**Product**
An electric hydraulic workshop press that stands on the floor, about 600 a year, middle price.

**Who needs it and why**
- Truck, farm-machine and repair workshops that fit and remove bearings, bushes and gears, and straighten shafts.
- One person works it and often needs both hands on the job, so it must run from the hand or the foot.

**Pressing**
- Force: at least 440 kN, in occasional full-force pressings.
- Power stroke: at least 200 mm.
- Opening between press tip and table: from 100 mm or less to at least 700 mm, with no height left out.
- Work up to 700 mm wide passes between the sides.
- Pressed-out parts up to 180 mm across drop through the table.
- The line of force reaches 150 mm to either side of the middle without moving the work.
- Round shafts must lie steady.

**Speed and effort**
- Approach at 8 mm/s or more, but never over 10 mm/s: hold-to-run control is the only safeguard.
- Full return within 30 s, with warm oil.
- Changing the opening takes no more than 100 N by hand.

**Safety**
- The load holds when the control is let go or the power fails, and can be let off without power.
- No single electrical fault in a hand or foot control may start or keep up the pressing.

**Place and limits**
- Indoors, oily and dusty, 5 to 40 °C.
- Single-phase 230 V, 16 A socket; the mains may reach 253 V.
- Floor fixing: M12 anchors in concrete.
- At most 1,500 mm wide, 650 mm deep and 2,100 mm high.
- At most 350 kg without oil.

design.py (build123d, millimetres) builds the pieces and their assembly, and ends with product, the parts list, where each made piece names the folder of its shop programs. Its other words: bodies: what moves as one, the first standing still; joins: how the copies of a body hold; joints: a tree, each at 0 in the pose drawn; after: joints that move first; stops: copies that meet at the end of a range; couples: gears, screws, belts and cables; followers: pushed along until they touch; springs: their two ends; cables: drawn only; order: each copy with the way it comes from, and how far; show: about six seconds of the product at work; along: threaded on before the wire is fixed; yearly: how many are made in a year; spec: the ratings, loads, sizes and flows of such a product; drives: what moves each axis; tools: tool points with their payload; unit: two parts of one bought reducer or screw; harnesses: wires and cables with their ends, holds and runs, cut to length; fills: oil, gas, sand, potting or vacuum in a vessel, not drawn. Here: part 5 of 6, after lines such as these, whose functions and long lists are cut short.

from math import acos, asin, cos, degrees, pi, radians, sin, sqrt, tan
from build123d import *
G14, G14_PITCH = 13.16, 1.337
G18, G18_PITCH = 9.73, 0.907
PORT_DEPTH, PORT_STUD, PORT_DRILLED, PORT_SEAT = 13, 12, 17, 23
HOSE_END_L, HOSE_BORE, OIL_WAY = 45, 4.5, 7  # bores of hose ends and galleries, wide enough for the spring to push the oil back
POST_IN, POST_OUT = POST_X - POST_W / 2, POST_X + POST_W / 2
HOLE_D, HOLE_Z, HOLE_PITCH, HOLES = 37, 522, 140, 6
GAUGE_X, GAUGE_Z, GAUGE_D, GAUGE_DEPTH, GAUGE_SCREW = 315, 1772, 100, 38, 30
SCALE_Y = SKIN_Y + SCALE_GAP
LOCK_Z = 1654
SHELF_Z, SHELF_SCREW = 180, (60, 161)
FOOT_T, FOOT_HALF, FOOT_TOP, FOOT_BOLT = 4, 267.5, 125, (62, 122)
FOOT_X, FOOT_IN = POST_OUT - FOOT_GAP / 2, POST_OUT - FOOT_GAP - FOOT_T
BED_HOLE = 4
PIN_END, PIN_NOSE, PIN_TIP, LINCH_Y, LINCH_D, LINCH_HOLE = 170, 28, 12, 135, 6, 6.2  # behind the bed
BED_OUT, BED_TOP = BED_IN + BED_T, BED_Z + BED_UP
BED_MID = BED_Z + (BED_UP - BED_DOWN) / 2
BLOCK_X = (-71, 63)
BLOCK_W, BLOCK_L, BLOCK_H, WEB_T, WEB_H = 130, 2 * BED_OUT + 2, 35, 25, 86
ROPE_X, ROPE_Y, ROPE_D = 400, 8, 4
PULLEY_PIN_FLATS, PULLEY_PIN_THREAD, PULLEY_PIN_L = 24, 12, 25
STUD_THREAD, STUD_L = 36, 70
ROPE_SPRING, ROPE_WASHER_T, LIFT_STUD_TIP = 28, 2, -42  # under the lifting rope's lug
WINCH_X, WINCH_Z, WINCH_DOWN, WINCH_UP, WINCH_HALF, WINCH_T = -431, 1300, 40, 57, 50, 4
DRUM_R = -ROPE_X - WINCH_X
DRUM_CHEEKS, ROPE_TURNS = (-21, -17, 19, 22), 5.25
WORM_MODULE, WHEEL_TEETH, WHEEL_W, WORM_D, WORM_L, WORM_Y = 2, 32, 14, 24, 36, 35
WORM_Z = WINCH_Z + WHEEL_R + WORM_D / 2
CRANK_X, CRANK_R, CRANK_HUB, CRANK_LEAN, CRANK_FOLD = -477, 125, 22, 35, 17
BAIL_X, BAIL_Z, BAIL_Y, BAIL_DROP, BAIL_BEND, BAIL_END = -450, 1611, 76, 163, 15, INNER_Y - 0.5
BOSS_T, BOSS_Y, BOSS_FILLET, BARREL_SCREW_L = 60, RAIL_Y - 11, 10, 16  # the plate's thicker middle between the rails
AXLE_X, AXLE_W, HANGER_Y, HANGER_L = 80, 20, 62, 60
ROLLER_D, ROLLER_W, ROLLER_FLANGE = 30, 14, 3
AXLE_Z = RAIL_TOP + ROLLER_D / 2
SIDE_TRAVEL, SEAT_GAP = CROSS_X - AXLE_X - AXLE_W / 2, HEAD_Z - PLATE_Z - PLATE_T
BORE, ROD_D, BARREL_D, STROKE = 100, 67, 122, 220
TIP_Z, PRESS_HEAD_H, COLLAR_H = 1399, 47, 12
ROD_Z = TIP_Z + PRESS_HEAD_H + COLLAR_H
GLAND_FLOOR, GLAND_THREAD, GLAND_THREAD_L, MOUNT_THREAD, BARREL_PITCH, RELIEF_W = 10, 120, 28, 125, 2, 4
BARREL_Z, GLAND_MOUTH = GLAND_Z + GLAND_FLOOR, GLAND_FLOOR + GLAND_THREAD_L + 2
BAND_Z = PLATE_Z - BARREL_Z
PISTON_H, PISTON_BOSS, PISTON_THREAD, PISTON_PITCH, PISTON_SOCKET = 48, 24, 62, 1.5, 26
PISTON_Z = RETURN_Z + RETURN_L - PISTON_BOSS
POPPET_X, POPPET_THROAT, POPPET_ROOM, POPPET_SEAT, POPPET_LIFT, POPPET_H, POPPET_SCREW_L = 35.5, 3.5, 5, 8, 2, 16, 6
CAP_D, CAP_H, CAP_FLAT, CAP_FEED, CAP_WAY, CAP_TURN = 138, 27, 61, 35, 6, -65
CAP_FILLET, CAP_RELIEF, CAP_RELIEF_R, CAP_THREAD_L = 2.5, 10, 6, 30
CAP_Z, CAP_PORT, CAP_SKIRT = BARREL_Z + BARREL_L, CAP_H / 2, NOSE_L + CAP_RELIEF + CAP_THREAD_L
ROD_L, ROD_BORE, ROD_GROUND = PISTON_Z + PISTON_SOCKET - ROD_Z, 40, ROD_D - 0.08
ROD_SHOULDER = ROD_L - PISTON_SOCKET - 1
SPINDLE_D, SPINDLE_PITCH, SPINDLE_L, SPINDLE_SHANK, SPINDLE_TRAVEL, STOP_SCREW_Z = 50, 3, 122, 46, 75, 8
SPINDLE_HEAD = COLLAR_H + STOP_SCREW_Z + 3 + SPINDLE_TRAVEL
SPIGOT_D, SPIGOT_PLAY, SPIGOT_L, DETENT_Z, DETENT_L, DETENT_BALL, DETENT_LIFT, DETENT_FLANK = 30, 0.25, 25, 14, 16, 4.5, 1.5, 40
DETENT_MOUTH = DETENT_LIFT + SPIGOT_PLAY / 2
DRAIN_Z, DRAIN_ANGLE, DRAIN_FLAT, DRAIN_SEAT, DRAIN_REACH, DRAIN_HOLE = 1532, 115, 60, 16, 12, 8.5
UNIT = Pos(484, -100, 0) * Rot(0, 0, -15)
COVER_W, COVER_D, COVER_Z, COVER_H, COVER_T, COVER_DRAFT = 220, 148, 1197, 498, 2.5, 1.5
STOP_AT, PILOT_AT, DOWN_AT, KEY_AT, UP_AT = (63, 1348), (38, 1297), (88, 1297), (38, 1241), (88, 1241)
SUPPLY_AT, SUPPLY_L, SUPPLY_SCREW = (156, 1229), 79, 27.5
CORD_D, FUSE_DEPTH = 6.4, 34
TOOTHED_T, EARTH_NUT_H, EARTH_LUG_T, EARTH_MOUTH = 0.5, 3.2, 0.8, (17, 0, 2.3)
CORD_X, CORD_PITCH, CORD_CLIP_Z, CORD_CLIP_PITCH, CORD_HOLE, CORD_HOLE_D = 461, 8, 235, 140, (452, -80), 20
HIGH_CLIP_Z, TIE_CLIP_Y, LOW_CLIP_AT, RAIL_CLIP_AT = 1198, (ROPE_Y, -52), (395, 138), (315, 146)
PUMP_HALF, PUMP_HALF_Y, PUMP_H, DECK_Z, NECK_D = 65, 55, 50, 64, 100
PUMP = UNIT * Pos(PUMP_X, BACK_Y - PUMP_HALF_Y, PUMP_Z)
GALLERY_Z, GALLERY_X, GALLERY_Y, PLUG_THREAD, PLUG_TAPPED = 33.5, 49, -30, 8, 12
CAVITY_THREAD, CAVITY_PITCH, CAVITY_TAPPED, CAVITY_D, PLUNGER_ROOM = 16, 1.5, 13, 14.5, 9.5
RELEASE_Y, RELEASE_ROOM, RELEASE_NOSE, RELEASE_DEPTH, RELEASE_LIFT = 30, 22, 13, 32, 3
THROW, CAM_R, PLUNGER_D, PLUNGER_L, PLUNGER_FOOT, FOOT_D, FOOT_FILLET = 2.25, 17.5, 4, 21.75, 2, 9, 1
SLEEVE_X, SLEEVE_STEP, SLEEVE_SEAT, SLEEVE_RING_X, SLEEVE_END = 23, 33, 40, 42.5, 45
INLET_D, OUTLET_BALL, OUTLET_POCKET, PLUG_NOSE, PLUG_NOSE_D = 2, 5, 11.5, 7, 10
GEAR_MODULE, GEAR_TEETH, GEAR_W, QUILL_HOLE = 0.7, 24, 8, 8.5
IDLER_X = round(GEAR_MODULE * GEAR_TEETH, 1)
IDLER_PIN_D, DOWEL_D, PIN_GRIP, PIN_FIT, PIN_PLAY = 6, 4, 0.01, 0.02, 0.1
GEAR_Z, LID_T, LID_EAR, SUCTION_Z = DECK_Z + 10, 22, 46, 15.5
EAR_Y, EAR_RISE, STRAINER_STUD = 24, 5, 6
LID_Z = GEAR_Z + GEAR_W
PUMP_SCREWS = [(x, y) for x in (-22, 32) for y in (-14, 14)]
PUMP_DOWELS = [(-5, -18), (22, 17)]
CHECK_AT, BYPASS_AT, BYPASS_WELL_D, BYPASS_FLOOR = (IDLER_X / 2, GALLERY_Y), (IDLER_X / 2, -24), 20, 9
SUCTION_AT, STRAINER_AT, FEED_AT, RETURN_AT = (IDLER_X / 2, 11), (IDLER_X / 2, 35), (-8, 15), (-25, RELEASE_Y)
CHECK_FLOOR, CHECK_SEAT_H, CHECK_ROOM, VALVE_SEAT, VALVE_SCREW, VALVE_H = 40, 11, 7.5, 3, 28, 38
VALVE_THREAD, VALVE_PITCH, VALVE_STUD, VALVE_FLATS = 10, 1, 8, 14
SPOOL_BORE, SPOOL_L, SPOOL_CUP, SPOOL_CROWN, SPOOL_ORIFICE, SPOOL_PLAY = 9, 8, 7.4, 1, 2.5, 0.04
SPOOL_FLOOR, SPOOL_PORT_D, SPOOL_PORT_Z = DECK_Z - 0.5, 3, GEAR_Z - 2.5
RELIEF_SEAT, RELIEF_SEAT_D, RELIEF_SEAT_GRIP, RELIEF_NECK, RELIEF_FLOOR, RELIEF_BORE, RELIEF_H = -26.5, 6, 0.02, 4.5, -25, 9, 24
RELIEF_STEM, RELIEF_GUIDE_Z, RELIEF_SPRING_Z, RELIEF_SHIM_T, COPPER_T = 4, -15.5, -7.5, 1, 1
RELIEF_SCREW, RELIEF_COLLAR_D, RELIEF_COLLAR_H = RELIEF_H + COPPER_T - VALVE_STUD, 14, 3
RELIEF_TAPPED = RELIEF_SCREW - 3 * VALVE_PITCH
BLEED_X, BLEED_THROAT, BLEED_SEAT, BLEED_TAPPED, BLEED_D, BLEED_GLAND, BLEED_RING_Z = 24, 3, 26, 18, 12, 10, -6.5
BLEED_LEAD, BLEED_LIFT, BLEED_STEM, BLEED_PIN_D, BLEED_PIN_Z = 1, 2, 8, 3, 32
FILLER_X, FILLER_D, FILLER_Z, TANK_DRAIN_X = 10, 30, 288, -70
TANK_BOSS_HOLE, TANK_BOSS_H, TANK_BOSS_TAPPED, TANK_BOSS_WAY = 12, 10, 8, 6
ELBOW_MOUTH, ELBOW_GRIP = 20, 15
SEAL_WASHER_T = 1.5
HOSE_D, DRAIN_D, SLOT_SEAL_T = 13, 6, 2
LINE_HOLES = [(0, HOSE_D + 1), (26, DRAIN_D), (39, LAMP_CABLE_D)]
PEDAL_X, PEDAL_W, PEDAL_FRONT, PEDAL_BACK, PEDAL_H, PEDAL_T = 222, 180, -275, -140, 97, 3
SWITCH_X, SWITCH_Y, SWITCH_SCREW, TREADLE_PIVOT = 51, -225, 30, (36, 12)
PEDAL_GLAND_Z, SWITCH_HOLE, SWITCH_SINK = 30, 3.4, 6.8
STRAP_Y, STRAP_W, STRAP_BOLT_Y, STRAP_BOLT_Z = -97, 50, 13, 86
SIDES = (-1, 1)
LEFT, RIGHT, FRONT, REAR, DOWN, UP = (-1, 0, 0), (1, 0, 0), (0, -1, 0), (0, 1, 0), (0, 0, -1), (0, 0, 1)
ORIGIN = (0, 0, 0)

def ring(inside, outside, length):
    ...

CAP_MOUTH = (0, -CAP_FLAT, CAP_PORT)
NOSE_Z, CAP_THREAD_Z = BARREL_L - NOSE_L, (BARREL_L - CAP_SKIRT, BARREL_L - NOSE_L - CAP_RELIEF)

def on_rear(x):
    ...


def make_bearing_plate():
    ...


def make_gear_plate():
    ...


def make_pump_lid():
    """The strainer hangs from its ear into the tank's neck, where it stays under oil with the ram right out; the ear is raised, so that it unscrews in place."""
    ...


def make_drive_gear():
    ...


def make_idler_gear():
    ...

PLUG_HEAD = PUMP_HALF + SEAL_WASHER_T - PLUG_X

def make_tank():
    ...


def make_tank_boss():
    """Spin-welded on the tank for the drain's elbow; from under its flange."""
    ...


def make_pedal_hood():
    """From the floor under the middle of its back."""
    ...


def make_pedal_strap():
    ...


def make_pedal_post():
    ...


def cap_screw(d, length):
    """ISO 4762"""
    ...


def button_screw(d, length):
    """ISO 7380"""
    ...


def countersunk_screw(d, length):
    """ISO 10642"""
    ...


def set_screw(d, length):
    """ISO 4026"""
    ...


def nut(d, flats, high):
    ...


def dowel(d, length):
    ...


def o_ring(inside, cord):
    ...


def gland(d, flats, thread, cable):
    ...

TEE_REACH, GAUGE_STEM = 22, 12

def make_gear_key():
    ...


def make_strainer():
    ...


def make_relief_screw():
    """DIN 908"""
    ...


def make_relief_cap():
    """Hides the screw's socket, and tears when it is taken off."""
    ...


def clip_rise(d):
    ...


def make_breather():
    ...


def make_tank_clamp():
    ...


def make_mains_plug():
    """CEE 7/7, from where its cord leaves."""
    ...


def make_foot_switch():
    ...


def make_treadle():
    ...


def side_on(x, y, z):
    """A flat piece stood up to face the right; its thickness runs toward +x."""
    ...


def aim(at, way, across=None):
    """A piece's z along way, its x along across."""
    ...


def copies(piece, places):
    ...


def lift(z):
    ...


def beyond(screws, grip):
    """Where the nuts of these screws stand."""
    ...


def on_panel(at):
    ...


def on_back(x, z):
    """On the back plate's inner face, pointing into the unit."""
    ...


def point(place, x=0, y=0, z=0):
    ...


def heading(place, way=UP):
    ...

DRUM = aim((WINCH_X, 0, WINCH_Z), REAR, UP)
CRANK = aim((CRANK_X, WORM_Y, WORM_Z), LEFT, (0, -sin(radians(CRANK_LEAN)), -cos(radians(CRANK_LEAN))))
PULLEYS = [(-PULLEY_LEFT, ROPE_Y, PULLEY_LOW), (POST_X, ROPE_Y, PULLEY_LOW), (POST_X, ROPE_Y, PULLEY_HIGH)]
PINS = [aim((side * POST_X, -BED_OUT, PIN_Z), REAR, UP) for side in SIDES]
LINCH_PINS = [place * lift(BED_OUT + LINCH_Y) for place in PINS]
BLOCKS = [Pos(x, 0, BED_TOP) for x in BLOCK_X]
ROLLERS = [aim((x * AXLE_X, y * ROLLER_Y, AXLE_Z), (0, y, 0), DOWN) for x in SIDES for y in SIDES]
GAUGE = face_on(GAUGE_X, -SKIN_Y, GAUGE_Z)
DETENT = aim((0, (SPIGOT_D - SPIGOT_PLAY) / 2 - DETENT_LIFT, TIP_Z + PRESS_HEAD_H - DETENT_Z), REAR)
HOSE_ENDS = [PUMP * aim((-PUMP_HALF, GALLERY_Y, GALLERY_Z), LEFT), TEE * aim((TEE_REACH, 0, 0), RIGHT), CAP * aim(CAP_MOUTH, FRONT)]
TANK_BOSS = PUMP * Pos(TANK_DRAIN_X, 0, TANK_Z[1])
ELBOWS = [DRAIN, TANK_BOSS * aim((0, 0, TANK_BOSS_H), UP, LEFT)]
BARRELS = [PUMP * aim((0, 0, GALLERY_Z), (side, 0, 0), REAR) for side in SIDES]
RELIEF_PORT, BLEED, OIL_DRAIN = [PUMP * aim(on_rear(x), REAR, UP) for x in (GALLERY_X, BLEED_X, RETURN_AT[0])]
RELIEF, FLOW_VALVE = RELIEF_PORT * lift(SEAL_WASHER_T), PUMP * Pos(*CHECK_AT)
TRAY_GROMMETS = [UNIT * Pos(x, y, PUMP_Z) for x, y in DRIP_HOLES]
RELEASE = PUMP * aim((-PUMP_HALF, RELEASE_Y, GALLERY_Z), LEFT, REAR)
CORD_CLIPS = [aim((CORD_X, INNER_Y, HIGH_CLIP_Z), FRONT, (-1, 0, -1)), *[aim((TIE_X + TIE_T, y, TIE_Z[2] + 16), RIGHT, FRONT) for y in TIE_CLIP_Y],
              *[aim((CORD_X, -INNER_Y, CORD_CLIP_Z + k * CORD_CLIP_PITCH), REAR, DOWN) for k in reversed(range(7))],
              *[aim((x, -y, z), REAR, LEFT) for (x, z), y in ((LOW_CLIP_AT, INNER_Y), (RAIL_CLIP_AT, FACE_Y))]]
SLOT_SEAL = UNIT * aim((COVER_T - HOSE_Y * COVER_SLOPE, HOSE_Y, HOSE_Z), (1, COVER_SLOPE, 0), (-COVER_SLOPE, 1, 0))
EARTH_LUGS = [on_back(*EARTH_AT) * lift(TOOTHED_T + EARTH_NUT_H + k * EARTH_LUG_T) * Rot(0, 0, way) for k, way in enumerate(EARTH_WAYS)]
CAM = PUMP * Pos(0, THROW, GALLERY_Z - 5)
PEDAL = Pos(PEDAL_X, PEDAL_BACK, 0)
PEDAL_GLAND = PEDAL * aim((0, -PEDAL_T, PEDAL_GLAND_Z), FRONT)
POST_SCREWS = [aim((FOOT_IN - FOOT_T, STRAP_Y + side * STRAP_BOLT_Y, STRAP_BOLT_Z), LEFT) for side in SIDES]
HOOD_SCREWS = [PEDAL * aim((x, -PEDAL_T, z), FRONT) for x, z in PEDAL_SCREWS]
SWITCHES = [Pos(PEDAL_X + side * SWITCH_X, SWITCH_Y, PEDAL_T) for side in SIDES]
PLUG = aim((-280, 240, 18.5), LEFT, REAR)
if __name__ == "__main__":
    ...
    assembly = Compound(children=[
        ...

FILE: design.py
        RELIEF * lift(RELIEF_SCREW - RELIEF_SHIM_T) * ring(4, 8, RELIEF_SHIM_T),  # Relief shim-1
        RELIEF * lift(RELIEF_H + COPPER_T) * make_relief_screw(),  # Relief screw-1
        RELIEF * lift(RELIEF_H + COPPER_T) * make_relief_cap(),  # Relief cap-1
        PUMP * lift(DECK_Z) * make_bearing_plate(),  # Bearing plate-1
        PUMP * lift(GEAR_Z) * make_gear_plate(),  # Gear plate-1
        PUMP * lift(LID_Z) * make_pump_lid(),  # Pump lid-1
        PUMP * lift(GEAR_Z + 0.03) * make_drive_gear(),  # Drive gear-1
        PUMP * make_gear_key(),  # Gear key-1
        PUMP * Pos(IDLER_X, 0, GEAR_Z + 0.03) * Rot(0, 0, 180 / GEAR_TEETH) * make_idler_gear(),  # Idler gear-1
        PUMP * Pos(IDLER_X, 0, GEAR_Z - 8) * dowel(IDLER_PIN_D, 24),  # Idler pin-1
        *copies(dowel(DOWEL_D, 20), [PUMP * Pos(x, y, GEAR_Z - 6) for x, y in PUMP_DOWELS]),  # Pump dowel
        *copies(cap_screw(5, 50), [PUMP * Pos(x, y, LID_Z + LID_T) for x, y in PUMP_SCREWS]),  # Lid screw
        PUMP * aim((*STRAINER_AT, LID_Z + EAR_RISE), DOWN, RIGHT) * make_strainer(),  # Strainer-1
        PUMP * aim((SUCTION_AT[0], LID_EAR, LID_Z + SUCTION_Z), REAR) * set_screw(PLUG_THREAD, 8),  # Gallery plug-5
        PUMP * lift(PUMP_H + 7) * o_ring(NECK_D - 5, 3),  # Tank O-ring-1
        PUMP * make_tank(),  # Tank-1
        PUMP * lift(PUMP_H + 1) * make_tank_clamp(),  # Tank clamp-1
        PUMP * Pos(FILLER_X, 0, FILLER_Z) * make_breather(),  # Breather-1
        TANK_BOSS * make_tank_boss(),  # Tank boss-1

        PEDAL * make_pedal_hood(),  # Pedal hood-1
        PEDAL * make_pedal_strap(),  # Pedal strap-1
        side_on(FOOT_IN - FOOT_T, STRAP_Y, 0) * make_pedal_post(),  # Pedal post-1
        *copies(button_screw(6, 16), POST_SCREWS),  # Post screw
        *copies(nut(6, 10, 5.2), beyond(POST_SCREWS, 2 * FOOT_T)),  # Post nut
        *copies(button_screw(4, 10), HOOD_SCREWS),  # Hood screw
        *copies(nut(4, 7, 3.2), beyond(HOOD_SCREWS, 2 * PEDAL_T)),  # Hood nut
        PEDAL_GLAND * gland(20, 24, 12, CORD_D),  # Pedal gland-1
        PEDAL * aim((0, PEDAL_T, PEDAL_GLAND_Z), REAR) * nut(20, 26, 5),  # Pedal gland nut-1
        *copies(make_foot_switch(), SWITCHES),  # Foot switch
        *copies(make_treadle(), SWITCHES),  # Treadle
        *copies(countersunk_screw(3, 8), [place * aim((0, side * SWITCH_SCREW, -PEDAL_T), DOWN) for place in SWITCHES for side in SIDES]),  # Switch screw
        PLUG * make_mains_plug(),  # Mains plug-1
    ])


# The product

S355, S235, DC01, C45, CRMO = "structural steel S355", "mild steel S235", "steel DC01", "steel C45", "alloy steel 42CrMo4"
FREE_CUTTING, CASE_STEEL, BALL_STEEL, BRONZE = "free-cutting steel 11SMnPb30", "case-hardening steel 16MnCr5", "bearing steel 100Cr6", "bronze CuSn12"
BLACK, GLOSS, BLUE, GREEN = "#202022 paint", "#0e0e0e paint", "#1f3585 paint", "#7cc230 plastic"
ZINC, BLACKENED, PLASTIC, RUBBER = "zinc steel", "blackened steel", "#0e0e0e plastic", "black rubber"


def made(material, finish, *names, **more):
    return {name: {"folder": name.lower().replace(" ", "_"), "material": material, "finish": finish, **more} for name in names}


def standard(size, *names, finish=ZINC):
    return {name: {"bought": size, "finish": finish} for name in names}


def bought(name, sold_as, material, finish, grams, *threads, **more):
    return {name: {"bought": sold_as, "material": material, "finish": finish, "grams": grams, **({"threads": list(threads)} if threads else {}), **more}}


def thread(is_male, d, pitch, start, end):
    """From start to end: points, or heights on the piece's z axis."""
    start, end = [list(p) if isinstance(p, tuple) else [0, 0, p] for p in (start, end)]
    return {"male": is_male, "d": d, "pitch": pitch, "from": start, "to": end}


def male(*sizes):
    return thread(True, *sizes)


def female(*sizes):
    return thread(False, *sizes)


def each(name, last, first=1):
    return [f"{name}-{k}" for k in range(first, last + 1)]


def joined(how, copy, *others):
    return [[other, copy, how] for other in others]


def joint(name, kind, on, at, axis, travel=None, **more):
    return {"name": name, "type": kind, "on": on, "moves": name, "at": list(at), "axis": list(axis), **({"range": list(travel)} if travel else {}), **more}


def put(names, way=None, travel=0, **more):
    return {"put": [names] if isinstance(names, str) else names, **({"from": list(way), "travel": travel} if way else {}), **more}


def group(name, *steps):
    return {"group": name, "steps": list(steps)}


def carriage_at(x):
    return {"carriage": x, **{f"roller {k}": degrees(2 * x / ROLLER_D) for k in range(1, 5)}}


def cable(d, finish, *through):
    return {"d": d, "finish": finish, "through": [[body, list(at), list(way)] for body, at, way in through]}


def terminal(on, by, at, out, **more):
    return {"on": on, "by": by, "at": list(at), "out": list(out), **more}


def hose_end(k):
    return terminal(f"Hose end-{k}", "fitting", point(HOSE_ENDS[k - 1], z=HOSE_END_L), heading(HOSE_ENDS[k - 1]))


def socket(reference):
    return {"board": "Control board-1", "ref": reference}


def hold(by, place, way):
    return {"by": by, "at": point(place), "along": heading(place, way)}


def seal_hold(line):
    return hold("Slot seal-1", SLOT_SEAL * Pos(LINE_HOLES[line][0], 0, SLOT_SEAL_T / 2), UP)


def tray_hold(k):
    return hold(f"Tray grommet-{k}", TRAY_GROMMETS[k - 1] * lift(1.5), UP)


def cord_holds(side, clips):
    return {f"clip {k}": hold(f"Cord clip-{k}", place * Pos(0, side * CORD_PITCH / 2, clip_rise(CORD_D)), RIGHT) for k, place in enumerate(clips, 1)}


def cord_way(side, rear, front, bottom):
    """From the rear upright through the shelf, with the free lengths in its three bends."""
    down = [step for k in range(5, 11) for step in (CORD_CLIP_PITCH + 0.5, f"clip {k}")]
    return ["clip 1", rear, "clip 2", TIE_CLIP_Y[0] - TIE_CLIP_Y[1] + 0.3, "clip 3", front, "clip 4", *down, bottom, [CORD_HOLE[0] - side * CORD_PITCH / 2, CORD_HOLE[1], SHELF_Z], "clip 11"]


def earth_lug(k):
    return terminal("Earth stud-1", "ring M4", point(EARTH_LUGS[k - 1], *EARTH_MOUTH), heading(EARTH_LUGS[k - 1], RIGHT), drawn=f"Earth lug-{k}")


def supply_terminals(y):
    return terminal("Power supply-1", "ferrule", point(on_back(*SUPPLY_AT), -SUPPLY_L / 2, y, 16), UNIT_LEFT, pitch=7.6, row=list(UP))


def contacts(copy, at, pitch=16):
    return terminal(copy, "ferrule", point(on_panel(at), z=-COVER_T - 42), UNIT_REAR, pitch=pitch, row=list(UP))


def drain_end(k):
    """The tube is pushed home in the elbow's collet."""
    return terminal(f"Drain elbow-{k}", "fitting", point(ELBOWS[k - 1], ELBOW_MOUTH - ELBOW_GRIP, 0, DRAIN_REACH), heading(ELBOWS[k - 1], RIGHT))


def wraps():
    """The rope on the drum, a point at each eighth of a turn."""
    eighths, first = round(8 * ROPE_TURNS), DRUM_CHEEKS[1] + ROPE_D / 2
    places = [DRUM * Rot(0, 0, 45 * k) * Pos(DRUM_R, 0, first + (ROPE_Y - first) * k / eighths) for k in range(1, eighths + 1)]
    return [("drum", point(place), heading(place, REAR)) for place in places]


MOTOR = "permanent-magnet DC motor 230 V 500 W 6000 rpm with thermal cut-out, flange 80, recessed tang shaft"
GAUGE_UNIT = "pressure gauge 100, 0-750 bar with tonne scale, glycerine, panel ring, rear G1/4"
HOSE = "black thermoplastic hydraulic hose DN6, 700 bar, least bend radius 35"
LAMP_UNIT = "LED gooseneck work lamp 24 V 3 W"
VALVE_UNIT = "2/2 solenoid seat valve with decompression stage, normally closed, 700 bar, 24 V 16 W, cartridge M16x1.5"
CRANK_UNIT = "crank handle 125 with fold-away grip, bore 12"
DETENT_UNIT = "spring ball plunger M8x16, heavy spring 36 to 60 N"
STOP_UNIT = "emergency stop head 22 mm, mushroom 40, latching"
BUTTON_UNIT = "push button head 22 mm, momentary, hold-to-run"
KEY_UNIT = "key switch head 22 mm, 2 positions"
PEDAL_UNIT = "foot switch 24 V 2 A, two make contacts, momentary, hold-to-run"
RESISTOR_UNIT = "aluminium-housed wirewound resistor 22 ohm 50 W, with an insulated thermal switch that breaks at 100 C"
UNIT_LEFT, UNIT_RIGHT, UNIT_FRONT, UNIT_REAR = [heading(UNIT, way) for way in (LEFT, RIGHT, FRONT, REAR)]
BED_RANGE = (-BED_HOLE * HOLE_PITCH, (HOLES - 1 - BED_HOLE) * HOLE_PITCH)
ROPE_A_DEGREE = radians(DRUM_R)
CRANK_A_MM = WHEEL_TEETH / ROPE_A_DEGREE
SPINDLE_OUT = 360 * SPINDLE_TRAVEL / SPINDLE_PITCH
PIN_OUT, LINCH_OUT = BED_OUT + PIN_END + 10, 60
STUD_END = STUD_L - STUD_THREAD / 2
STUD_WAYS = ([[0, 0, 140], [100, 0, 0], [0, 0, 60]], [[0, 0, -140], [100, 0, 0]], [[0, 0, 140], [10, -50, 0], [0, 0, 310], [-100, 0, 0]])
CONTROLS = [("GND", "black", "up.1"), ("UP", "white", "up.2"), ("ARMED", "violet", "down.1"), ("DOWN", "orange", "down.2"),
            ("DOWN2", "grey", "down.3"), ("COMMON", "pink", "down.4")]  # net, colour, contact
BLEED_OPEN, SPOOL_TRAVEL = 360 * BLEED_LIFT, GEAR_Z - SPOOL_L - SPOOL_FLOOR
HANDS, CROSS_PLATES = ("left", "right"), ("Left cross plate-1", "Right cross plate-1")
BED_FREE = {"left pin": PIN_OUT, "right pin": PIN_OUT, "crank grip": 90}

product = {
    "name": "Electro-hydraulic workshop press, 50 t",
    "yearly": 600,
    "pieces": {
        # At 490 kN with the cylinder right over, an upright has 213 MPa beside a hole, a pin bears with 314 on it and 294 on the bed, and head and bed bend with up to 290
        **made(S355, BLACK, "Left front upright", "Left rear upright", "Right upright", "Front head plate", "Rear head plate", "Carriage rail", "Head bar", "Gauge doubler"),
        **made(S235, BLACK, "Left cross plate", "Right cross plate", "Tie", "Tapped tie", "Unit tie", "Rack bar", "Base rail", "Base end", "Pulley lug", "Pulley shield", "Winch frame"),
        **made(S235, BLACK, "Outer foot plate", "Inner foot plate", "Foot pad", "Foot seat", "Handle eye", "Pedal hood", "Pedal strap", "Pedal post"),
        **made(DC01, BLACK, "Shelf", "Front panel", "Rear panel", "Head top", "Winch guard"),
        **made(S235, GLOSS, "Scale", "Scale post", "Carriage handle", "Pointer bracket", "Unit bracket", "Back plate", "Cover bracket"),
        **made(DC01, ZINC, "Gauge clamp", "Drip tray", "Drip wall"),
        **made("PP", PLASTIC, "Tray"),
        **made(S355, BLUE, "Bed plate", "Bed bar", "Bed tie", "Bed pad"),
        **made(S235, BLUE, "Bed cross plate", "Rope lug"),
        **made(CRMO, ZINC, "Bed pin"),
        **made("acetal (POM)", PLASTIC, "Pin grip", "Guide strip"),
        **made(S355, GLOSS, "Block base", "Block web", "Saddle web"),
        **made("ABS", GREEN, "Block cap"),
        **made("acrylic", GREEN, "Pointer"),
        **made(FREE_CUTTING, BLACKENED, "Pulley", "Drum", "Drum axle"),
        **made(CRMO, BLACKENED, "Pulley axle"),
        **made(FREE_CUTTING, ZINC, "Pulley pin", threads=[male(PULLEY_PIN_THREAD, 1.75, RELIEF_W, PULLEY_PIN_L)]),
        **made(BRONZE, "bronze", "Worm wheel", "Worm bearing", "Coupling"),
        **made("cast iron GJL-300", "steel", "Guide bush"),
        **made(C45, BLACKENED, "Worm", "Roller axle", "Roller", "Clamp nut"),
        **made(S235, ZINC, "Side handle"),
        **made(CRMO, GLOSS, "Carriage plate", threads=[female(MOUNT_THREAD, BARREL_PITCH, 0, BOSS_T - RELIEF_W)]),
        **made(CRMO, GLOSS, "Barrel", threads=[male(GLAND_THREAD, BARREL_PITCH, 0, GLAND_THREAD_L), male(MOUNT_THREAD, BARREL_PITCH, BAND_Z, BAND_Z + BOSS_T),
                                               male(MOUNT_THREAD, BARREL_PITCH, *CAP_THREAD_Z)]),
        **made(CRMO, GLOSS, "Cylinder cap", threads=[female(MOUNT_THREAD, BARREL_PITCH, -CAP_SKIRT, CAP_THREAD_L - CAP_SKIRT), female(G14, G14_PITCH, CAP_MOUTH, (0, PORT_DEPTH - CAP_FLAT, CAP_PORT))]),
        **made(CRMO, GLOSS, "Gland nut", threads=[female(GLAND_THREAD, BARREL_PITCH, GLAND_FLOOR + RELIEF_W, GLAND_MOUTH)]),
        **made(CRMO, "chrome", "Rod", threads=[female(SPINDLE_D, SPINDLE_PITCH, 0, SPINDLE_L), male(PISTON_THREAD, PISTON_PITCH, ROD_SHOULDER + RELIEF_W, ROD_L)]),
        **made(CRMO, "steel", "Piston", threads=[female(PISTON_THREAD, PISTON_PITCH, 0, PISTON_SOCKET - RELIEF_W)]),
        **made(BALL_STEEL, "steel", "Stroke poppet"),
        **made(CRMO, ZINC, "Spindle", threads=[male(SPINDLE_D, SPINDLE_PITCH, SPINDLE_HEAD, COLLAR_H + SPINDLE_L)]),
        **made(CRMO, "chrome", "Press head"),
        **made("spring steel", "steel", "Return spring", "Poppet spring", "Hanger spring", "Rope spring", "Plunger spring", "Outlet spring", "Check spring", "Relief spring", "Bypass spring", "Flow spring"),  # the return spring: oil-tempered SiCr wire
        **made("ABS V0", PLASTIC, "Unit cover"),
        **made("rubber NBR", RUBBER, "Slot seal", "Drip gasket"),
        **made("FR4", "green plastic", "Control board"),
        **made(C45, BLACKENED, "Pump block", threads=[*[female(CAVITY_THREAD, CAVITY_PITCH, (side * PUMP_HALF, 0, GALLERY_Z), (side * (PUMP_HALF - CAVITY_TAPPED), 0, GALLERY_Z)) for side in SIDES],
                                                      female(VALVE_THREAD, VALVE_PITCH, (*CHECK_AT, DECK_Z), (*CHECK_AT, DECK_Z - VALVE_STUD - 1)),
                                                      female(CAVITY_THREAD, CAVITY_PITCH, on_rear(GALLERY_X), (GALLERY_X, PUMP_HALF_Y - CAVITY_TAPPED, GALLERY_Z)),
                                                      female(PLUG_THREAD, 1, *[(BLEED_X, PUMP_HALF_Y - depth, GALLERY_Z) for depth in (BLEED_GLAND, BLEED_TAPPED)]),
                                                      female(G14, G14_PITCH, (-PUMP_HALF, GALLERY_Y, GALLERY_Z), (PORT_DEPTH - PUMP_HALF, GALLERY_Y, GALLERY_Z))]),
        **made("cast iron", "steel", "Bearing plate", "Gear plate"),
        **made("cast iron", "steel", "Pump lid", threads=[female(VALVE_THREAD, VALVE_PITCH, (*BYPASS_AT, BYPASS_FLOOR), (*BYPASS_AT, 0)), female(G18, G18_PITCH, (*STRAINER_AT, EAR_RISE), (*STRAINER_AT, SUCTION_Z))]),
        **made(CASE_STEEL, "steel", "Pump shaft", "Drive gear", "Idler gear"),
        **made(BALL_STEEL, "steel", "Plunger", "Plunger sleeve", "Relief seat", "Relief poppet"),
        **made(CRMO, "steel", "Flow spool"),
        **made(CRMO, BLACKENED, "Outlet plug", threads=[male(CAVITY_THREAD, CAVITY_PITCH, PLUG_NOSE, PLUG_HEAD - SEAL_WASHER_T - 3)]),
        **made(CRMO, "steel", "Check seat", threads=[male(VALVE_THREAD, VALVE_PITCH, 3, CHECK_SEAT_H - 0.5)]),
        **made(CRMO, "steel", "Bypass body", threads=[male(VALVE_THREAD, VALVE_PITCH, -2, -VALVE_STUD)]),
        **made(CRMO, BLACKENED, "Relief body", threads=[male(CAVITY_THREAD, CAVITY_PITCH, -SEAL_WASHER_T - 3, -13), female(VALVE_THREAD, VALVE_PITCH, RELIEF_H, RELIEF_TAPPED)]),
        **made(CRMO, BLACKENED, "Release screw", threads=[male(PLUG_THREAD, 1, 1 - BLEED_TAPPED, -BLEED_GLAND)]),
        **made("HDPE", "white plastic", "Tank"),
        **made("HDPE", "white plastic", "Tank boss", threads=[female(G18, G18_PITCH, TANK_BOSS_H, TANK_BOSS_H - TANK_BOSS_TAPPED + 1.5)]),

        **standard("ISO4017 M8x10", "Transit bolt"),
        **standard("ISO4017 M8x12", "Bracket bolt", "Pump bolt"),
        **standard("ISO4017 M10x25", "Foot bolt"),
        **standard("ISO4017 M10x20", "Drum bolt"),
        **standard("ISO7380 M3x6", "Board screw", "Supply screw", "Resistor screw"),
        **standard("ISO7380 M4x8", "Cover screw", "Bond screw"),
        **standard("ISO7380 M4x10", "Hood screw"),
        **standard("ISO7380 M4x6", "Guard screw", finish=BLACKENED),
        **standard("ISO7380 M4x16", "Earth stud"),
        **standard("ISO7380 M5x10", "Panel screw", finish=BLACKENED),
        **standard("ISO7380 M5x12", "Eye screw", finish=BLACKENED),
        **standard("ISO7380 M6x16", "Post screw", finish=BLACKENED),
        **standard("ISO7380 M5x12", "Clip screw"),
        **standard("ISO7380 M6x10", "Shelf screw"),
        **standard("ISO7380 M6x16", "Guide screw"),
        **standard("ISO4762 M5x8", "Gauge screw"),
        **standard("ISO4762 M5x10", "Bearing screw"),
        **standard("ISO4762 M5x16", "Motor screw"),
        **standard("ISO4762 M5x25", "Wheel screw"),
        **standard("ISO4762 M5x50", "Lid screw"),
        **standard("ISO4762 M6x12", "Unit screw"),
        **standard("ISO10642 M6x20", "Scale screw"),
        **standard("ISO10642 M3x8", "Switch screw"),
        **standard("ISO4026 M6x45", "Peg screw"),
        **standard("ISO4026 M6x10", "Stop screw"),
        **standard("ISO4026 M6x8", "Piston screw"),
        **standard("ISO4026 M8x16", "Barrel screw"),
        **standard("ISO4026 M10x16", "Setting screw"),
        **standard("ISO4035 M10", "Setting nut"),
        **standard("ISO4032 M4", "Earth nut", "Hood nut"),
        **bought("Toothed washer", "toothed lock washer DIN 6797 A 4.3", "steel", ZINC, 0.1),
        **bought("Earth lug", "insulated ring terminal DIN 46237 4-1, tinned", "copper", "steel", 0.7),
        **bought("Bond lug", "insulated ring terminal DIN 46237 4-6, tinned", "copper", "steel", 1.8),
        **standard("ISO4032 M6", "Post nut"),
        **standard("ISO4032 M8", "Stud nut"),
        **standard("ISO4032 M10", "Foot nut"),
        **standard("ISO7040 M12", "Pulley nut"),
        **standard("ISO4035 M10x1", "Lamp nut"),
        **standard("ISO7089 M6", "Guide washer"),
        **standard("CLINCH M4", "Cover nut", "Bond nut"),
        **standard("CLINCH M6", "Clinch nut"),
        **standard("STANDOFF M3x12", "Standoff"),
        **standard("DIN6799 12", "Axle clip"),
        **standard("DIN6799 9", "Roller clip"),
        **standard("ISO2338 4x24", "Crank pin", finish="steel"),
        **standard("ISO2338 4x20", "Pump dowel", finish="steel"),
        **standard("BALL 5", "Outlet ball", finish="steel"),
        **standard("BALL 6", "Valve ball", finish="steel"),
        **standard("BEARING 6001", "Shaft bearing inner", "Shaft bearing outer", finish="steel"),
        **standard("BEARING 6003", "Eccentric bearing inner", "Eccentric bearing outer", finish="steel"),
        **standard("ORING 102x2.5", "Guide O-ring", finish=RUBBER),
        **standard("ORING 104x2.5", "Cap O-ring", finish=RUBBER),
        **standard("ORING 66x2", "Rod O-ring", finish=RUBBER),
        **standard("ORING 95x3", "Tank O-ring", finish=RUBBER),
        **standard("ORING 9x1.5", "Screw O-ring", finish=RUBBER),
        **standard("GLAND M16", "Cable gland", finish=PLASTIC),

        **bought("Blanking plug", "blanking plug 16", "rubber EPDM", PLASTIC, 2),
        **bought("Gauge case", GAUGE_UNIT, "stainless steel 304", GLOSS, 520, male(G14, G14_PITCH, -GAUGE_DEPTH - GAUGE_STEM, -GAUGE_DEPTH - GAUGE_STEM - PORT_STUD),
                 *[female(5, 0.8, (0, side * GAUGE_SCREW, -GAUGE_DEPTH), (0, side * GAUGE_SCREW, 8 - GAUGE_DEPTH)) for side in SIDES]),
        **bought("Gauge ring", GAUGE_UNIT, "stainless steel 304", BLACKENED, 30),
        **bought("Gauge window", GAUGE_UNIT, "PC", "clear", 20),
        **bought("Gauge needle", GAUGE_UNIT, "aluminium 5052-H32", "white paint", 1),
        **bought("Gauge tee", "tee 3 x G1/4 female, 700 bar", "steel", ZINC, 190, *[female(G14, G14_PITCH, tuple(Vector(way) * TEE_REACH), tuple(Vector(way) * (TEE_REACH - PORT_DEPTH))) for way in (UP, DOWN, RIGHT)]),
        **bought("Gauge seal", "crushable copper profile sealing ring for a G1/4 gauge, EN 837-1, 3.2 thick", "copper", "copper", 1.5),
        **bought("Hose end", "swaged swivel hose end DN6, G1/4 male with face seal, 700 bar", "steel", ZINC, 95, male(G14, G14_PITCH, 0, -PORT_STUD)),
        **bought("Swept hose end", "swaged swivel hose end DN6, 45 degrees, G1/4 male with face seal, 700 bar", "steel", ZINC, 110, male(G14, G14_PITCH, 0, -PORT_STUD)),
        **bought("Drain elbow", "push-in swivel elbow G1/8 for tube 6", "brass", PLASTIC, 15, male(G18, G18_PITCH, 0, -6)),
        **bought("Work lamp", LAMP_UNIT, "aluminium 6061-T6", GLOSS, 160, male(10, 1, ORIGIN, (-14, 0, 0))),
        **bought("Lamp lens", LAMP_UNIT, "PC", "white plastic", 2),
        **bought("Rope stud", "swaged stud M8 for wire rope 4", "steel", ZINC, 22, male(8, 1.25, -STUD_THREAD / 2, STUD_THREAD / 2)),
        **bought("Lift stud", "swaged stud M8 for wire rope 4, with 60 of thread", "steel", ZINC, 31, male(8, 1.25, LIFT_STUD_TIP, STUD_THREAD / 2)),
        **bought("Rope washer", "large washer 8.4 x 24 x 2", "steel", ZINC, 6),
        **bought("Rope stop", "swaged stop sleeve for wire rope 4", "copper", "copper", 6),
        **bought("Linch pin", "ring-grip detent pin 6 x 45 with sprung ball", "steel", ZINC, 14),
        **bought("Drum bush", "sintered bronze bush 16 x 20 x 20", "sintered bronze", "bronze", 16),
        **bought("Pulley bush", "sintered bronze bush 18 x 22 x 12", "sintered bronze", "bronze", 10),
        **bought("Roller bush", "sintered bronze bush 12 x 16 x 12", "sintered bronze", "bronze", 7),
        **bought("Crank", CRANK_UNIT, "steel", BLACKENED, 250),
        **bought("Crank grip", CRANK_UNIT, "PA6", PLASTIC, 45),
        **bought("Hanger screw", "shoulder screw 10 x 60, thread M8", "steel", BLACKENED, 52, male(8, 1.25, -HANGER_L, -HANGER_L - 13)),
        **bought("Lock knob", "three-lobe knob 60 with stud M8x15", "PA6", PLASTIC, 45, male(8, 1.25, 0, -15)),
        **bought("Wiper", "rod wiper 67 x 75 x 5/9", "rubber PU", RUBBER, 8),
        **bought("Wear strip", "guide tape 5.4 x 1.5, PTFE-bronze, cut to length", "PTFE", "brown plastic", 8, flexible=True),
        **bought("Backup ring", "anti-extrusion ring 85 x 100 x 1.5, scarf-cut", "acetal (POM)", "white plastic", 4.5, flexible=True),
        **bought("Cap backup ring", "anti-extrusion ring 105 x 109 x 1.5, scarf-cut, 700 bar", "acetal (POM)", "white plastic", 1.4, flexible=True),
        **bought("Piston seal", "piston U-cup seal 100 x 85 x 9, 95 Shore A, for 700 bar on its anti-extrusion rings", "rubber PU", "blue plastic", 20),
        **bought("Poppet screw", "hollow lock screw M6x6 with through hexagon", "steel", BLACKENED, 1, male(6, 1, 0, POPPET_SCREW_L)),
        **bought("Detent", DETENT_UNIT, "steel", BLACKENED, 4.5, male(8, 1.25, DETENT_MOUTH, DETENT_MOUTH + DETENT_L)),
        **bought("Detent ball", DETENT_UNIT, BALL_STEEL, "steel", 0.4),
        **bought("Stop label", "yellow backing disc for a 22 mm emergency stop", "PC", "#f5a11a plastic", 3),
        **bought("Stop bezel", STOP_UNIT, "PA6", "#d8281e plastic", 15, male(22, 1, 0, -18)),
        **bought("Stop button", STOP_UNIT, "PA6", "#d8281e plastic", 15),

        **bought("Button bezel", BUTTON_UNIT, "PA6", PLASTIC, 12, male(22, 1, 0, -18)),
        **bought("Down button", BUTTON_UNIT, "PA6", PLASTIC, 3),
        **bought("Up button", BUTTON_UNIT, "PA6", "white plastic", 3),
        **bought("Key switch", KEY_UNIT, "PA6", PLASTIC, 20, male(22, 1, 0, -18)),
        **bought("Key", KEY_UNIT, "brass", "chrome", 30),
        **bought("Key ring", "split key ring 16", "spring steel", "chrome", 0.4),
        **bought("Spare key", "spare key", "brass", "chrome", 8),
        **bought("Contact block", "holder with one make and one break contact block 250 V 6 A for a 22 mm switch head", "PA6", "grey plastic", 35, female(22, 1, 0, -18)),
        **bought("Twin contact block", "holder with two make contact blocks 250 V 6 A for a 22 mm switch head", "PA6", "grey plastic", 35, female(22, 1, 0, -18)),
        **bought("Pilot lamp", "LED pilot lamp 22 mm, green, 24 V 0.5 W", "PC", "#12b868 plastic", 20, male(22, 1, 0, -18)),
        **bought("Pilot nut", "ring nut M22x1", "PA6", PLASTIC, 2, female(22, 1, 0, 7)),
        **bought("Power supply", "enclosed power supply 230 V to 24 V 25 W", "aluminium 5052-H32", "aluminium", 160, *[female(3, 0.5, (side * SUPPLY_SCREW, 0, 0), (side * SUPPLY_SCREW, 0, 5)) for side in SIDES]),
        **bought("Gland lock nut", "lock nut M16x1.5", "PA6", PLASTIC, 2, female(16, 1.5, 0, 4)),
        **bought("Fuse holder", "panel fuse holder 5 x 20 with fuse T 5 A 250 V", "PBT-GF30 V0", PLASTIC, 8, male(12, 1, 0, -12)),
        **bought("Fuse nut", "lock nut M12x1", "PA6", PLASTIC, 1, female(12, 1, 0, 3)),
        **bought("Motor", MOTOR, "steel", GLOSS, 2480),
        **bought("Motor shaft", MOTOR, "steel", "steel", 20),
        **bought("Shaft seal", "radial shaft seal 12 x 22 x 6", "rubber NBR", RUBBER, 4),
        **bought("Shim", "shim ring 12 x 17 x 1", "steel", "steel", 1),
        **bought("Gear key", "parallel key DIN 6885 A 2 x 2 x 6", C45, "steel", 0.2),
        **bought("Idler pin", "hardened and ground dowel pin ISO 8734 6 x 24", BALL_STEEL, "steel", 5),
        **bought("Bonded seal", "bonded seal 16.7 x 24 x 1.5, steel with NBR lip, 700 bar", "steel", ZINC, 2),
        **bought("Flinger", "flat rubber washer 11.5 x 19 x 1", "rubber NBR", RUBBER, 0.2),
        **bought("Relief screw", "screw plug DIN 908 M10x1", "steel", ZINC, 7, male(VALVE_THREAD, VALVE_PITCH, 0, -VALVE_STUD)),
        **bought("Relief shim", "shim rings DIN 988 4 x 8, chosen on test in steps of 0.1", "steel", "steel", 0.3),
        **bought("Relief cap", "tamper-evident push-on cap 14", "PP", "red plastic", 0.5),
        **bought("Release knob", "knurled knob 28 with hub, bore 8, cross hole 3", "aluminium 6061-T6", GLOSS, 18),
        **bought("Knob pin", "spring pin ISO 8752 3 x 16", "spring steel", BLACKENED, 0.6),
        **bought("Drain valve", "oil drain valve M10x1 with seal, hose nipple and cap", "brass", "brass", 24, male(VALVE_THREAD, VALVE_PITCH, 0, -VALVE_STUD)),
        **bought("Tray grommet", "conical sealing grommet 4.5 x 8 for sheet 1", "rubber NBR", RUBBER, 0.5),
        **bought("Brake resistor", RESISTOR_UNIT, "aluminium 6061-T6", "aluminium", 32),
        **bought("Thermal switch", RESISTOR_UNIT, "PBT-GF30 V0", PLASTIC, 1.5),
        **bought("Valve seal", "copper sealing ring DIN 7603 10 x 13.5 x 1", "copper", "copper", 0.5),
        **bought("Release valve", VALVE_UNIT, "steel", BLACKENED, 320, male(CAVITY_THREAD, CAVITY_PITCH, 0, -12)),
        **bought("Valve O-ring", "O-ring 10 x 1.5, hard PU for 700 bar", "rubber PU", RUBBER, 0.1),
        **bought("Release poppet", VALVE_UNIT, "steel", "steel", 12),
        **bought("Gallery plug", "taper plug DIN 906 M8x1", "steel", ZINC, 2, male(8, 1, 0, -8)),
        **bought("Strainer", "suction strainer G1/8, 125 micron", "stainless steel 304", "steel", 25, male(G18, G18_PITCH, 0, -STRAINER_STUD)),
        **bought("Tank clamp", "spring-loaded constant-tension band clamp 90-110 x 12", "stainless steel 304", "steel", 35),
        **bought("Drain sleeve", "push-in sleeve grommet 6 x 8.5", "rubber NBR", RUBBER, 0.6),
        **bought("Window edging", "continuous grommet for plate 4, cut to length", "rubber EPDM", RUBBER, 8),
        **bought("Cable clip", "self-adhesive cable clip 4.5", "PA6", PLASTIC, 0.7),
        **bought("Drain clip", "self-adhesive cable clip 6", "PA6", PLASTIC, 0.8),
        **bought("Cord clip", "self-adhesive twin cable clip 6.5", "PA6", PLASTIC, 1.3),
        **bought("Hose clip", "rubber-lined P-clip DIN 3016 13 x 12", "steel", ZINC, 8),
        **bought("Shelf grommet", "grommet 16 x 20 for sheet 1.5", "rubber EPDM", RUBBER, 1.5),
        **bought("Breather", "push-in filler breather cap 30", "rubber NBR", "red plastic", 20),
        **bought("Pedal gland", "cable gland M20x1.5", "PA6", GREEN, 12, male(20, 1.5, 0, -12)),
        **bought("Pedal gland nut", "lock nut M20x1.5", "PA6", PLASTIC, 3, female(20, 1.5, 0, 5)),
        **bought("Foot switch", PEDAL_UNIT, "steel", GLOSS, 110, *[female(3, 0.5, (0, side * SWITCH_SCREW, 0), (0, side * SWITCH_SCREW, 8)) for side in SIDES]),
        **bought("Treadle", PEDAL_UNIT, "steel", GLOSS, 80),
        **bought("Mains plug", "moulded earthed mains plug CEE 7/7 16 A 250 V", "PVC", PLASTIC, 50),
    },
    "bodies": {
        "frame": [],
        "carriage": [*each("Roller axle", 2), *each("Roller clip", 4)],
        "cylinder": ["Carriage plate-1", "Carriage handle-1", "Pointer bracket-1", "Pointer-1", "Clamp nut-1", "Barrel screw-1",
                     *each("Hanger spring", 4), *each("Hanger screw", 4), "Barrel-1", "Cylinder cap-1", "Cap O-ring-1", "Cap backup ring-1", "Gland nut-1", "Guide bush-1", "Wiper-1",
                     "Guide O-ring-1", "Rod O-ring-1", "Return spring-1", "Hose end-3", "Drain elbow-1", "Drain sleeve-1"],
        **{f"roller {k}": [f"Roller-{k}", f"Roller bush-{k}"] for k in range(1, 5)},
        "lock": ["Lock knob-1"],
        "ram": ["Rod-1", "Piston-1", "Wear strip-1", *each("Backup ring", 2), "Piston seal-1", "Piston screw-1", "Poppet spring-1", "Poppet screw-1", "Stop screw-1"],
        "stroke valve": ["Stroke poppet-1"],
        "spindle": ["Spindle-1"],
        "press head": ["Press head-1", "Detent-1"],
        "detent": ["Detent ball-1"],
        "bed": [*each("Bed plate", 2), *each("Bed bar", 4), *each("Bed tie", 4), *each("Bed pad", 4), *each("Bed cross plate", 2), *each("Guide strip", 4), *each("Guide washer", 8), *each("Guide screw", 8),
                *each("Rope lug", 3), "Lift stud-1", *each("Rope stud", 2), "Rope spring-1", "Rope washer-1", *each("Stud nut", 6)],
        **{f"{hand} pin": [f"Bed pin-{k}", f"Pin grip-{k}"] for k, hand in enumerate(HANDS, 1)},
        **{f"{hand} linch pin": [f"Linch pin-{k}"] for k, hand in enumerate(HANDS, 1)},
        **{f"{hand} block": [f"Block base-{k}", f"Block web-{k}", *each("Block cap", 2 * k, 2 * k - 1), *each("Peg screw", 2 * k, 2 * k - 1)] for k, hand in enumerate(HANDS, 1)},
        "crank": ["Worm-1", "Crank-1", "Crank pin-1"],
        "crank grip": ["Crank grip-1"],
        "drum": ["Drum-1", "Rope stop-1", "Worm wheel-1", *each("Drum bush", 2), *each("Wheel screw", 3)],
        **{f"pulley {k}": [f"Pulley-{k}", f"Pulley bush-{k}"] for k in range(1, 4)},
        "side handle": ["Side handle-1"],
        "pump": ["Pump shaft-1", "Motor shaft-1", "Coupling-1", "Flinger-1", "Drive gear-1", "Gear key-1", *each("Shaft bearing inner", 2), *each("Shim", 2), "Eccentric bearing inner-1"],
        "eccentric ring": ["Eccentric bearing outer-1"],
        "idler": ["Idler gear-1"],
        **{f"{hand} plunger": [f"Plunger-{k}"] for k, hand in enumerate(HANDS, 1)},
        "release": ["Release poppet-1"],
        "hand release": ["Release screw-1", "Screw O-ring-1", "Release knob-1", "Knob pin-1"],
        "relief valve": ["Relief poppet-1"],
        "flow valve": ["Flow spool-1"],
        "needle": ["Gauge needle-1"],
        "stop button": ["Stop button-1"],
        "down button": ["Down button-1"],
        "up button": ["Up button-1"],
        "key": ["Key-1", "Key ring-1", "Spare key-1"],
        "up pedal": ["Treadle-1"],
        "down pedal": ["Treadle-2"],
    },
    "joins": [
        # MIG welds, with wire as strong as the plate; the head plates are butt welded right through from a double bevel, and dressed flush under the panels
        *joined("weld", "Front head plate-1", "Left front upright-1", "Right upright-1", "Carriage rail-1", "Head bar-1", "Left cross plate-1", "Gauge doubler-1"),
        *joined("weld", "Gauge doubler-1", "Carriage rail-1", "Head bar-1", "Right cross plate-1"),
        *joined("weld", "Rear head plate-1", "Left rear upright-1", "Right upright-2", "Carriage rail-2", "Head bar-2", *CROSS_PLATES),
        *[seam for k, upright in enumerate(("Left front upright-1", "Left rear upright-1"), 1)
          for seam in joined("weld", upright, "Tie-1", "Tapped tie-1", "Tapped tie-3", "Rack bar-1", "Winch frame-1", "Base end-1", f"Base rail-{k}")],
        *[seam for k in (1, 2) for seam in joined("weld", f"Right upright-{k}", "Tie-2", "Tapped tie-2", "Tapped tie-4", *each("Unit tie", 2), "Pulley shield-1", "Base end-2", f"Base rail-{k}")],
        *[[f"Pulley lug-{k}", f"Base end-{k}", "weld"] for k in (1, 2)],
        *[seam for k in (1, 2) for plate in ("Outer", "Inner") for seam in joined("weld", f"{plate} foot plate-{k}", *each("Foot pad", 2 * k, 2 * k - 1), *each("Foot seat", 2 * k, 2 * k - 1))],
        *[seam for k in (1, 2) for seam in joined("weld", f"Bed plate-{k}", *each("Bed bar", 2 * k, 2 * k - 1), *each("Bed pad", 2 * k, 2 * k - 1), *each("Bed cross plate", 2))],
        *[seam for k in range(4) for seam in joined("weld", f"Bed tie-{k + 1}", f"Bed bar-{k % 2 + 1}", f"Bed bar-{k % 2 + 3}")],
        *joined("weld", "Bed cross plate-1", *each("Rope lug", 2)),
        *joined("weld", "Bed cross plate-2", "Rope lug-3"),
        *[[f"Block web-{k}", f"Block base-{k}", "weld"] for k in (1, 2)],
        *joined("weld", "Block base-3", *each("Saddle web", 2)),
        *joined("weld", "Scale-1", *each("Scale post", 2)),
        *joined("weld", "Carriage plate-1", "Carriage handle-1", "Pointer bracket-1"),
        *joined("weld", "Pedal strap-1", "Pedal post-1"),
        ["Drip wall-1", "Drip tray-1", "weld"],  # TIG, tried with water
        ["Tank boss-1", "Tank-1", "weld"],  # spun
        ["Drip gasket-1", "Back plate-1", "glue"],
        ["Pointer-1", "Pointer bracket-1", "glue"],
        ["Slot seal-1", "Unit cover-1", "glue"],
        *joined("glue", "Rear head plate-1", "Cable clip-1", "Drain clip-1"),
        *joined("glue", "Right upright-2", "Cable clip-2", "Drain clip-2"),
        *[[clip, on, "glue"] for clip, on in zip(each("Cord clip", len(CORD_CLIPS)), ["Right upright-2", *2 * ["Tapped tie-4"], *8 * ["Right upright-1"], "Base rail-1"])],
        *joined("glue", "Pump block-1", "Shaft bearing outer-1", "Drip tray-1"),  # retaining compound, and flange sealant
        # Anaerobic thread locker on the screws that turn, shake or aren't tightened home; on the taper plugs it also seals
        *joined("glue", "Pump block-1", *each("Motor screw", 4), *each("Lid screw", 4), *each("Pump bolt", 4), *each("Gallery plug", 4), "Check seat-1"),
        *joined("glue", "Pump lid-1", "Gallery plug-5"),
        *joined("glue", "Relief body-1", "Relief screw-1"),
        *joined("glue", "Piston-1", "Piston screw-1", "Poppet screw-1"),
        *joined("glue", "Rod-1", "Stop screw-1"),
        *joined("glue", "Barrel-1", "Cylinder cap-1"),
        *joined("glue", "Press head-1", "Detent-1"),
        *joined("glue", "Carriage plate-1", "Barrel screw-1", *each("Hanger screw", 4)),
        *joined("glue", "Drum-1", *each("Wheel screw", 3)),
        *joined("glue", "Drum axle-1", *each("Drum bolt", 2)),
        *[lock for k in (1, 2) for piece, screw, n in (("Worm bearing", "Bearing screw", 2), ("Unit tie", "Bracket bolt", 2), ("Bed cross plate", "Guide screw", 4))
          for lock in joined("glue", f"{piece}-{k}", *each(screw, n * k, n * k - n + 1))],
        *[[f"Unit screw-{k}", f"Clinch nut-{k}", "glue"] for k in range(1, 4)],
        ["Shelf grommet-1", "Shelf-1", "snap"],
        ["Wiper-1", "Gland nut-1", "snap"],
        *joined("snap", "Drip tray-1", *each("Tray grommet", 2)),
        ["Tray-1", "Shelf-1", "rests"],
        ["Block base-3", "Shelf-1", "rests"],
        *[[f"Blanking plug-{k}", f"Right upright-{k}", "press"] for k in (1, 2)],
        *[[f"Pin grip-{k}", f"Bed pin-{k}", "press"] for k in (1, 2)],
        *joined("press", "Drum-1", *each("Drum bush", 2)),
        *[[f"Pulley bush-{k}", f"Pulley-{k}", "press"] for k in range(1, 4)],
        *[[f"Roller bush-{k}", f"Roller-{k}", "press"] for k in range(1, 5)],
        *joined("press", "Worm-1", "Crank pin-1"),
        *joined("press", "Carriage plate-1", "Drain sleeve-1"),
        *joined("press", "Back plate-1", *each("Clinch nut", 3), *each("Cover nut", 2), "Bond nut-1", *each("Standoff", 4)),
        *joined("press", "Cover bracket-1", *each("Cover nut", 6, 3)),
        *joined("press", "Relief body-1", "Relief seat-1"),
        *joined("press", "Relief screw-1", "Relief cap-1"),
        *joined("press", "Knob pin-1", "Release screw-1", "Release knob-1"),
        *joined("press", "Pump block-1", "Shaft seal-1"),
        *joined("press", "Pump shaft-1", *each("Shaft bearing inner", 2), "Eccentric bearing inner-1", "Flinger-1"),
        *joined("press", "Bearing plate-1", "Idler pin-1", *each("Pump dowel", 2)),
        *joined("press", "Tank-1", "Breather-1"),
        *joined("press", "Gauge case-1", "Gauge ring-1"),
        *joined("press", "Work lamp-1", "Lamp lens-1"),
        *joined("clamp", "Tank-1", "Tank clamp-1", "Pump block-1"),
        *joined("linked", "Key ring-1", "Key-1", "Spare key-1"),
    ],
    "joints": [
        joint("carriage", "slide", "frame", (0, 0, AXLE_Z), RIGHT, (-SIDE_TRAVEL, SIDE_TRAVEL), after={"lock": 180}, holds_by=["Clamp nut-1", "Scale-1"]),
        *[joint(f"roller {k}", "hinge", "carriage", point(place), REAR) for k, place in enumerate(ROLLERS, 1)],
        # Unloaded, the cylinder hangs on its springs and rolls; the pressing force seats its plate under the head
        joint("cylinder", "slide", "carriage", (0, 0, AXLE_Z), UP, (0, SEAT_GAP)),
        joint("lock", "screw", "cylinder", (0, -SCALE_Y, LOCK_Z), FRONT, (0, 2880), pitch=1.25, comes_out=True),
        joint("ram", "slide", "cylinder", (0, 0, PISTON_Z), DOWN, (0, STROKE)),
        joint("stroke valve", "slide", "ram", (POPPET_X, 0, PISTON_Z + POPPET_SEAT), UP, (0, POPPET_LIFT)),
        joint("spindle", "screw", "ram", (0, 0, ROD_Z), DOWN, (0, SPINDLE_OUT), pitch=SPINDLE_PITCH),
        joint("press head", "slide", "spindle", (0, 0, TIP_Z + PRESS_HEAD_H), DOWN, (0, SPIGOT_L + 5), comes_out=True, holds_by=["Detent ball-1", "Spindle-1"]),
        joint("detent", "slide", "press head", point(DETENT), REAR, (0, DETENT_MOUTH)),
        joint("bed", "slide", "frame", (0, 0, BED_MID), UP, BED_RANGE, after=BED_FREE),  # from the lowest hole to the highest; the winch can run a little past both
        *[joint(f"{hand} pin", "slide", "frame", point(place), FRONT, (0, PIN_OUT), comes_out=True) for hand, place in zip(HANDS, PINS)],
        *[joint(f"{hand} linch pin", "slide", "frame", point(place), UP, (0, LINCH_OUT), loose=True) for hand, place in zip(HANDS, LINCH_PINS)],  # they stay behind when the bed pins are drawn
        # Each block can go anywhere between the uprights; its range here ends at the other
        joint("left block", "slide", "bed", point(BLOCKS[0]), RIGHT, (BLOCK_W / 2 - POST_IN - BLOCK_X[0], BLOCK_X[1] - BLOCK_X[0] - BLOCK_W), lifts_off=True),
        joint("right block", "slide", "bed", point(BLOCKS[1]), RIGHT, (BLOCK_X[0] - BLOCK_X[1] + BLOCK_W, POST_IN - BLOCK_W / 2 - BLOCK_X[1]), lifts_off=True),
        joint("crank", "hinge", "frame", (WINCH_X, WORM_Y, WORM_Z), RIGHT, [mm * CRANK_A_MM for mm in BED_RANGE], after=BED_FREE, holds_by=["Worm-1", "Worm wheel-1"]),
        joint("crank grip", "hinge", "crank", point(CRANK, CRANK_R, 0, CRANK_FOLD), heading(CRANK, REAR), (0, 90), holds_by=["Crank-1", "Crank grip-1"]),
        joint("drum", "hinge", "frame", point(DRUM), FRONT),
        *[joint(f"pulley {k}", "hinge", "frame", at, REAR) for k, at in enumerate(PULLEYS, 1)],
        joint("side handle", "hinge", "frame", (BAIL_X, 0, BAIL_Z), REAR, slack=True),
        joint("pump", "hinge", "frame", point(PUMP), UP),
        joint("eccentric ring", "hinge", "pump", point(CAM), UP),
        joint("idler", "hinge", "frame", point(PUMP, IDLER_X, 0, GEAR_Z), UP),
        *[joint(f"{hand} plunger", "slide", "frame", point(place, z=SLEEVE_X), heading(place), (-THROW, THROW)) for hand, place in zip(HANDS, BARRELS)],
        joint("release", "slide", "frame", point(RELEASE), heading(RELEASE), (0, RELEASE_LIFT)),
        joint("hand release", "screw", "frame", point(BLEED), heading(BLEED), (0, BLEED_OPEN), pitch=1),
        joint("relief valve", "slide", "frame", point(RELIEF, z=RELIEF_GUIDE_Z), heading(RELIEF), (0, 1)),
        joint("flow valve", "slide", "frame", point(FLOW_VALVE, z=GEAR_Z), DOWN, (0, SPOOL_TRAVEL)),
        joint("needle", "hinge", "frame", point(GAUGE), REAR, (0, 270), holds_by="load"),
        *[joint(f"{name} button", "slide", "frame", point(on_panel(at)), UNIT_REAR, (0, 4)) for name, at in (("stop", STOP_AT), ("down", DOWN_AT), ("up", UP_AT))],
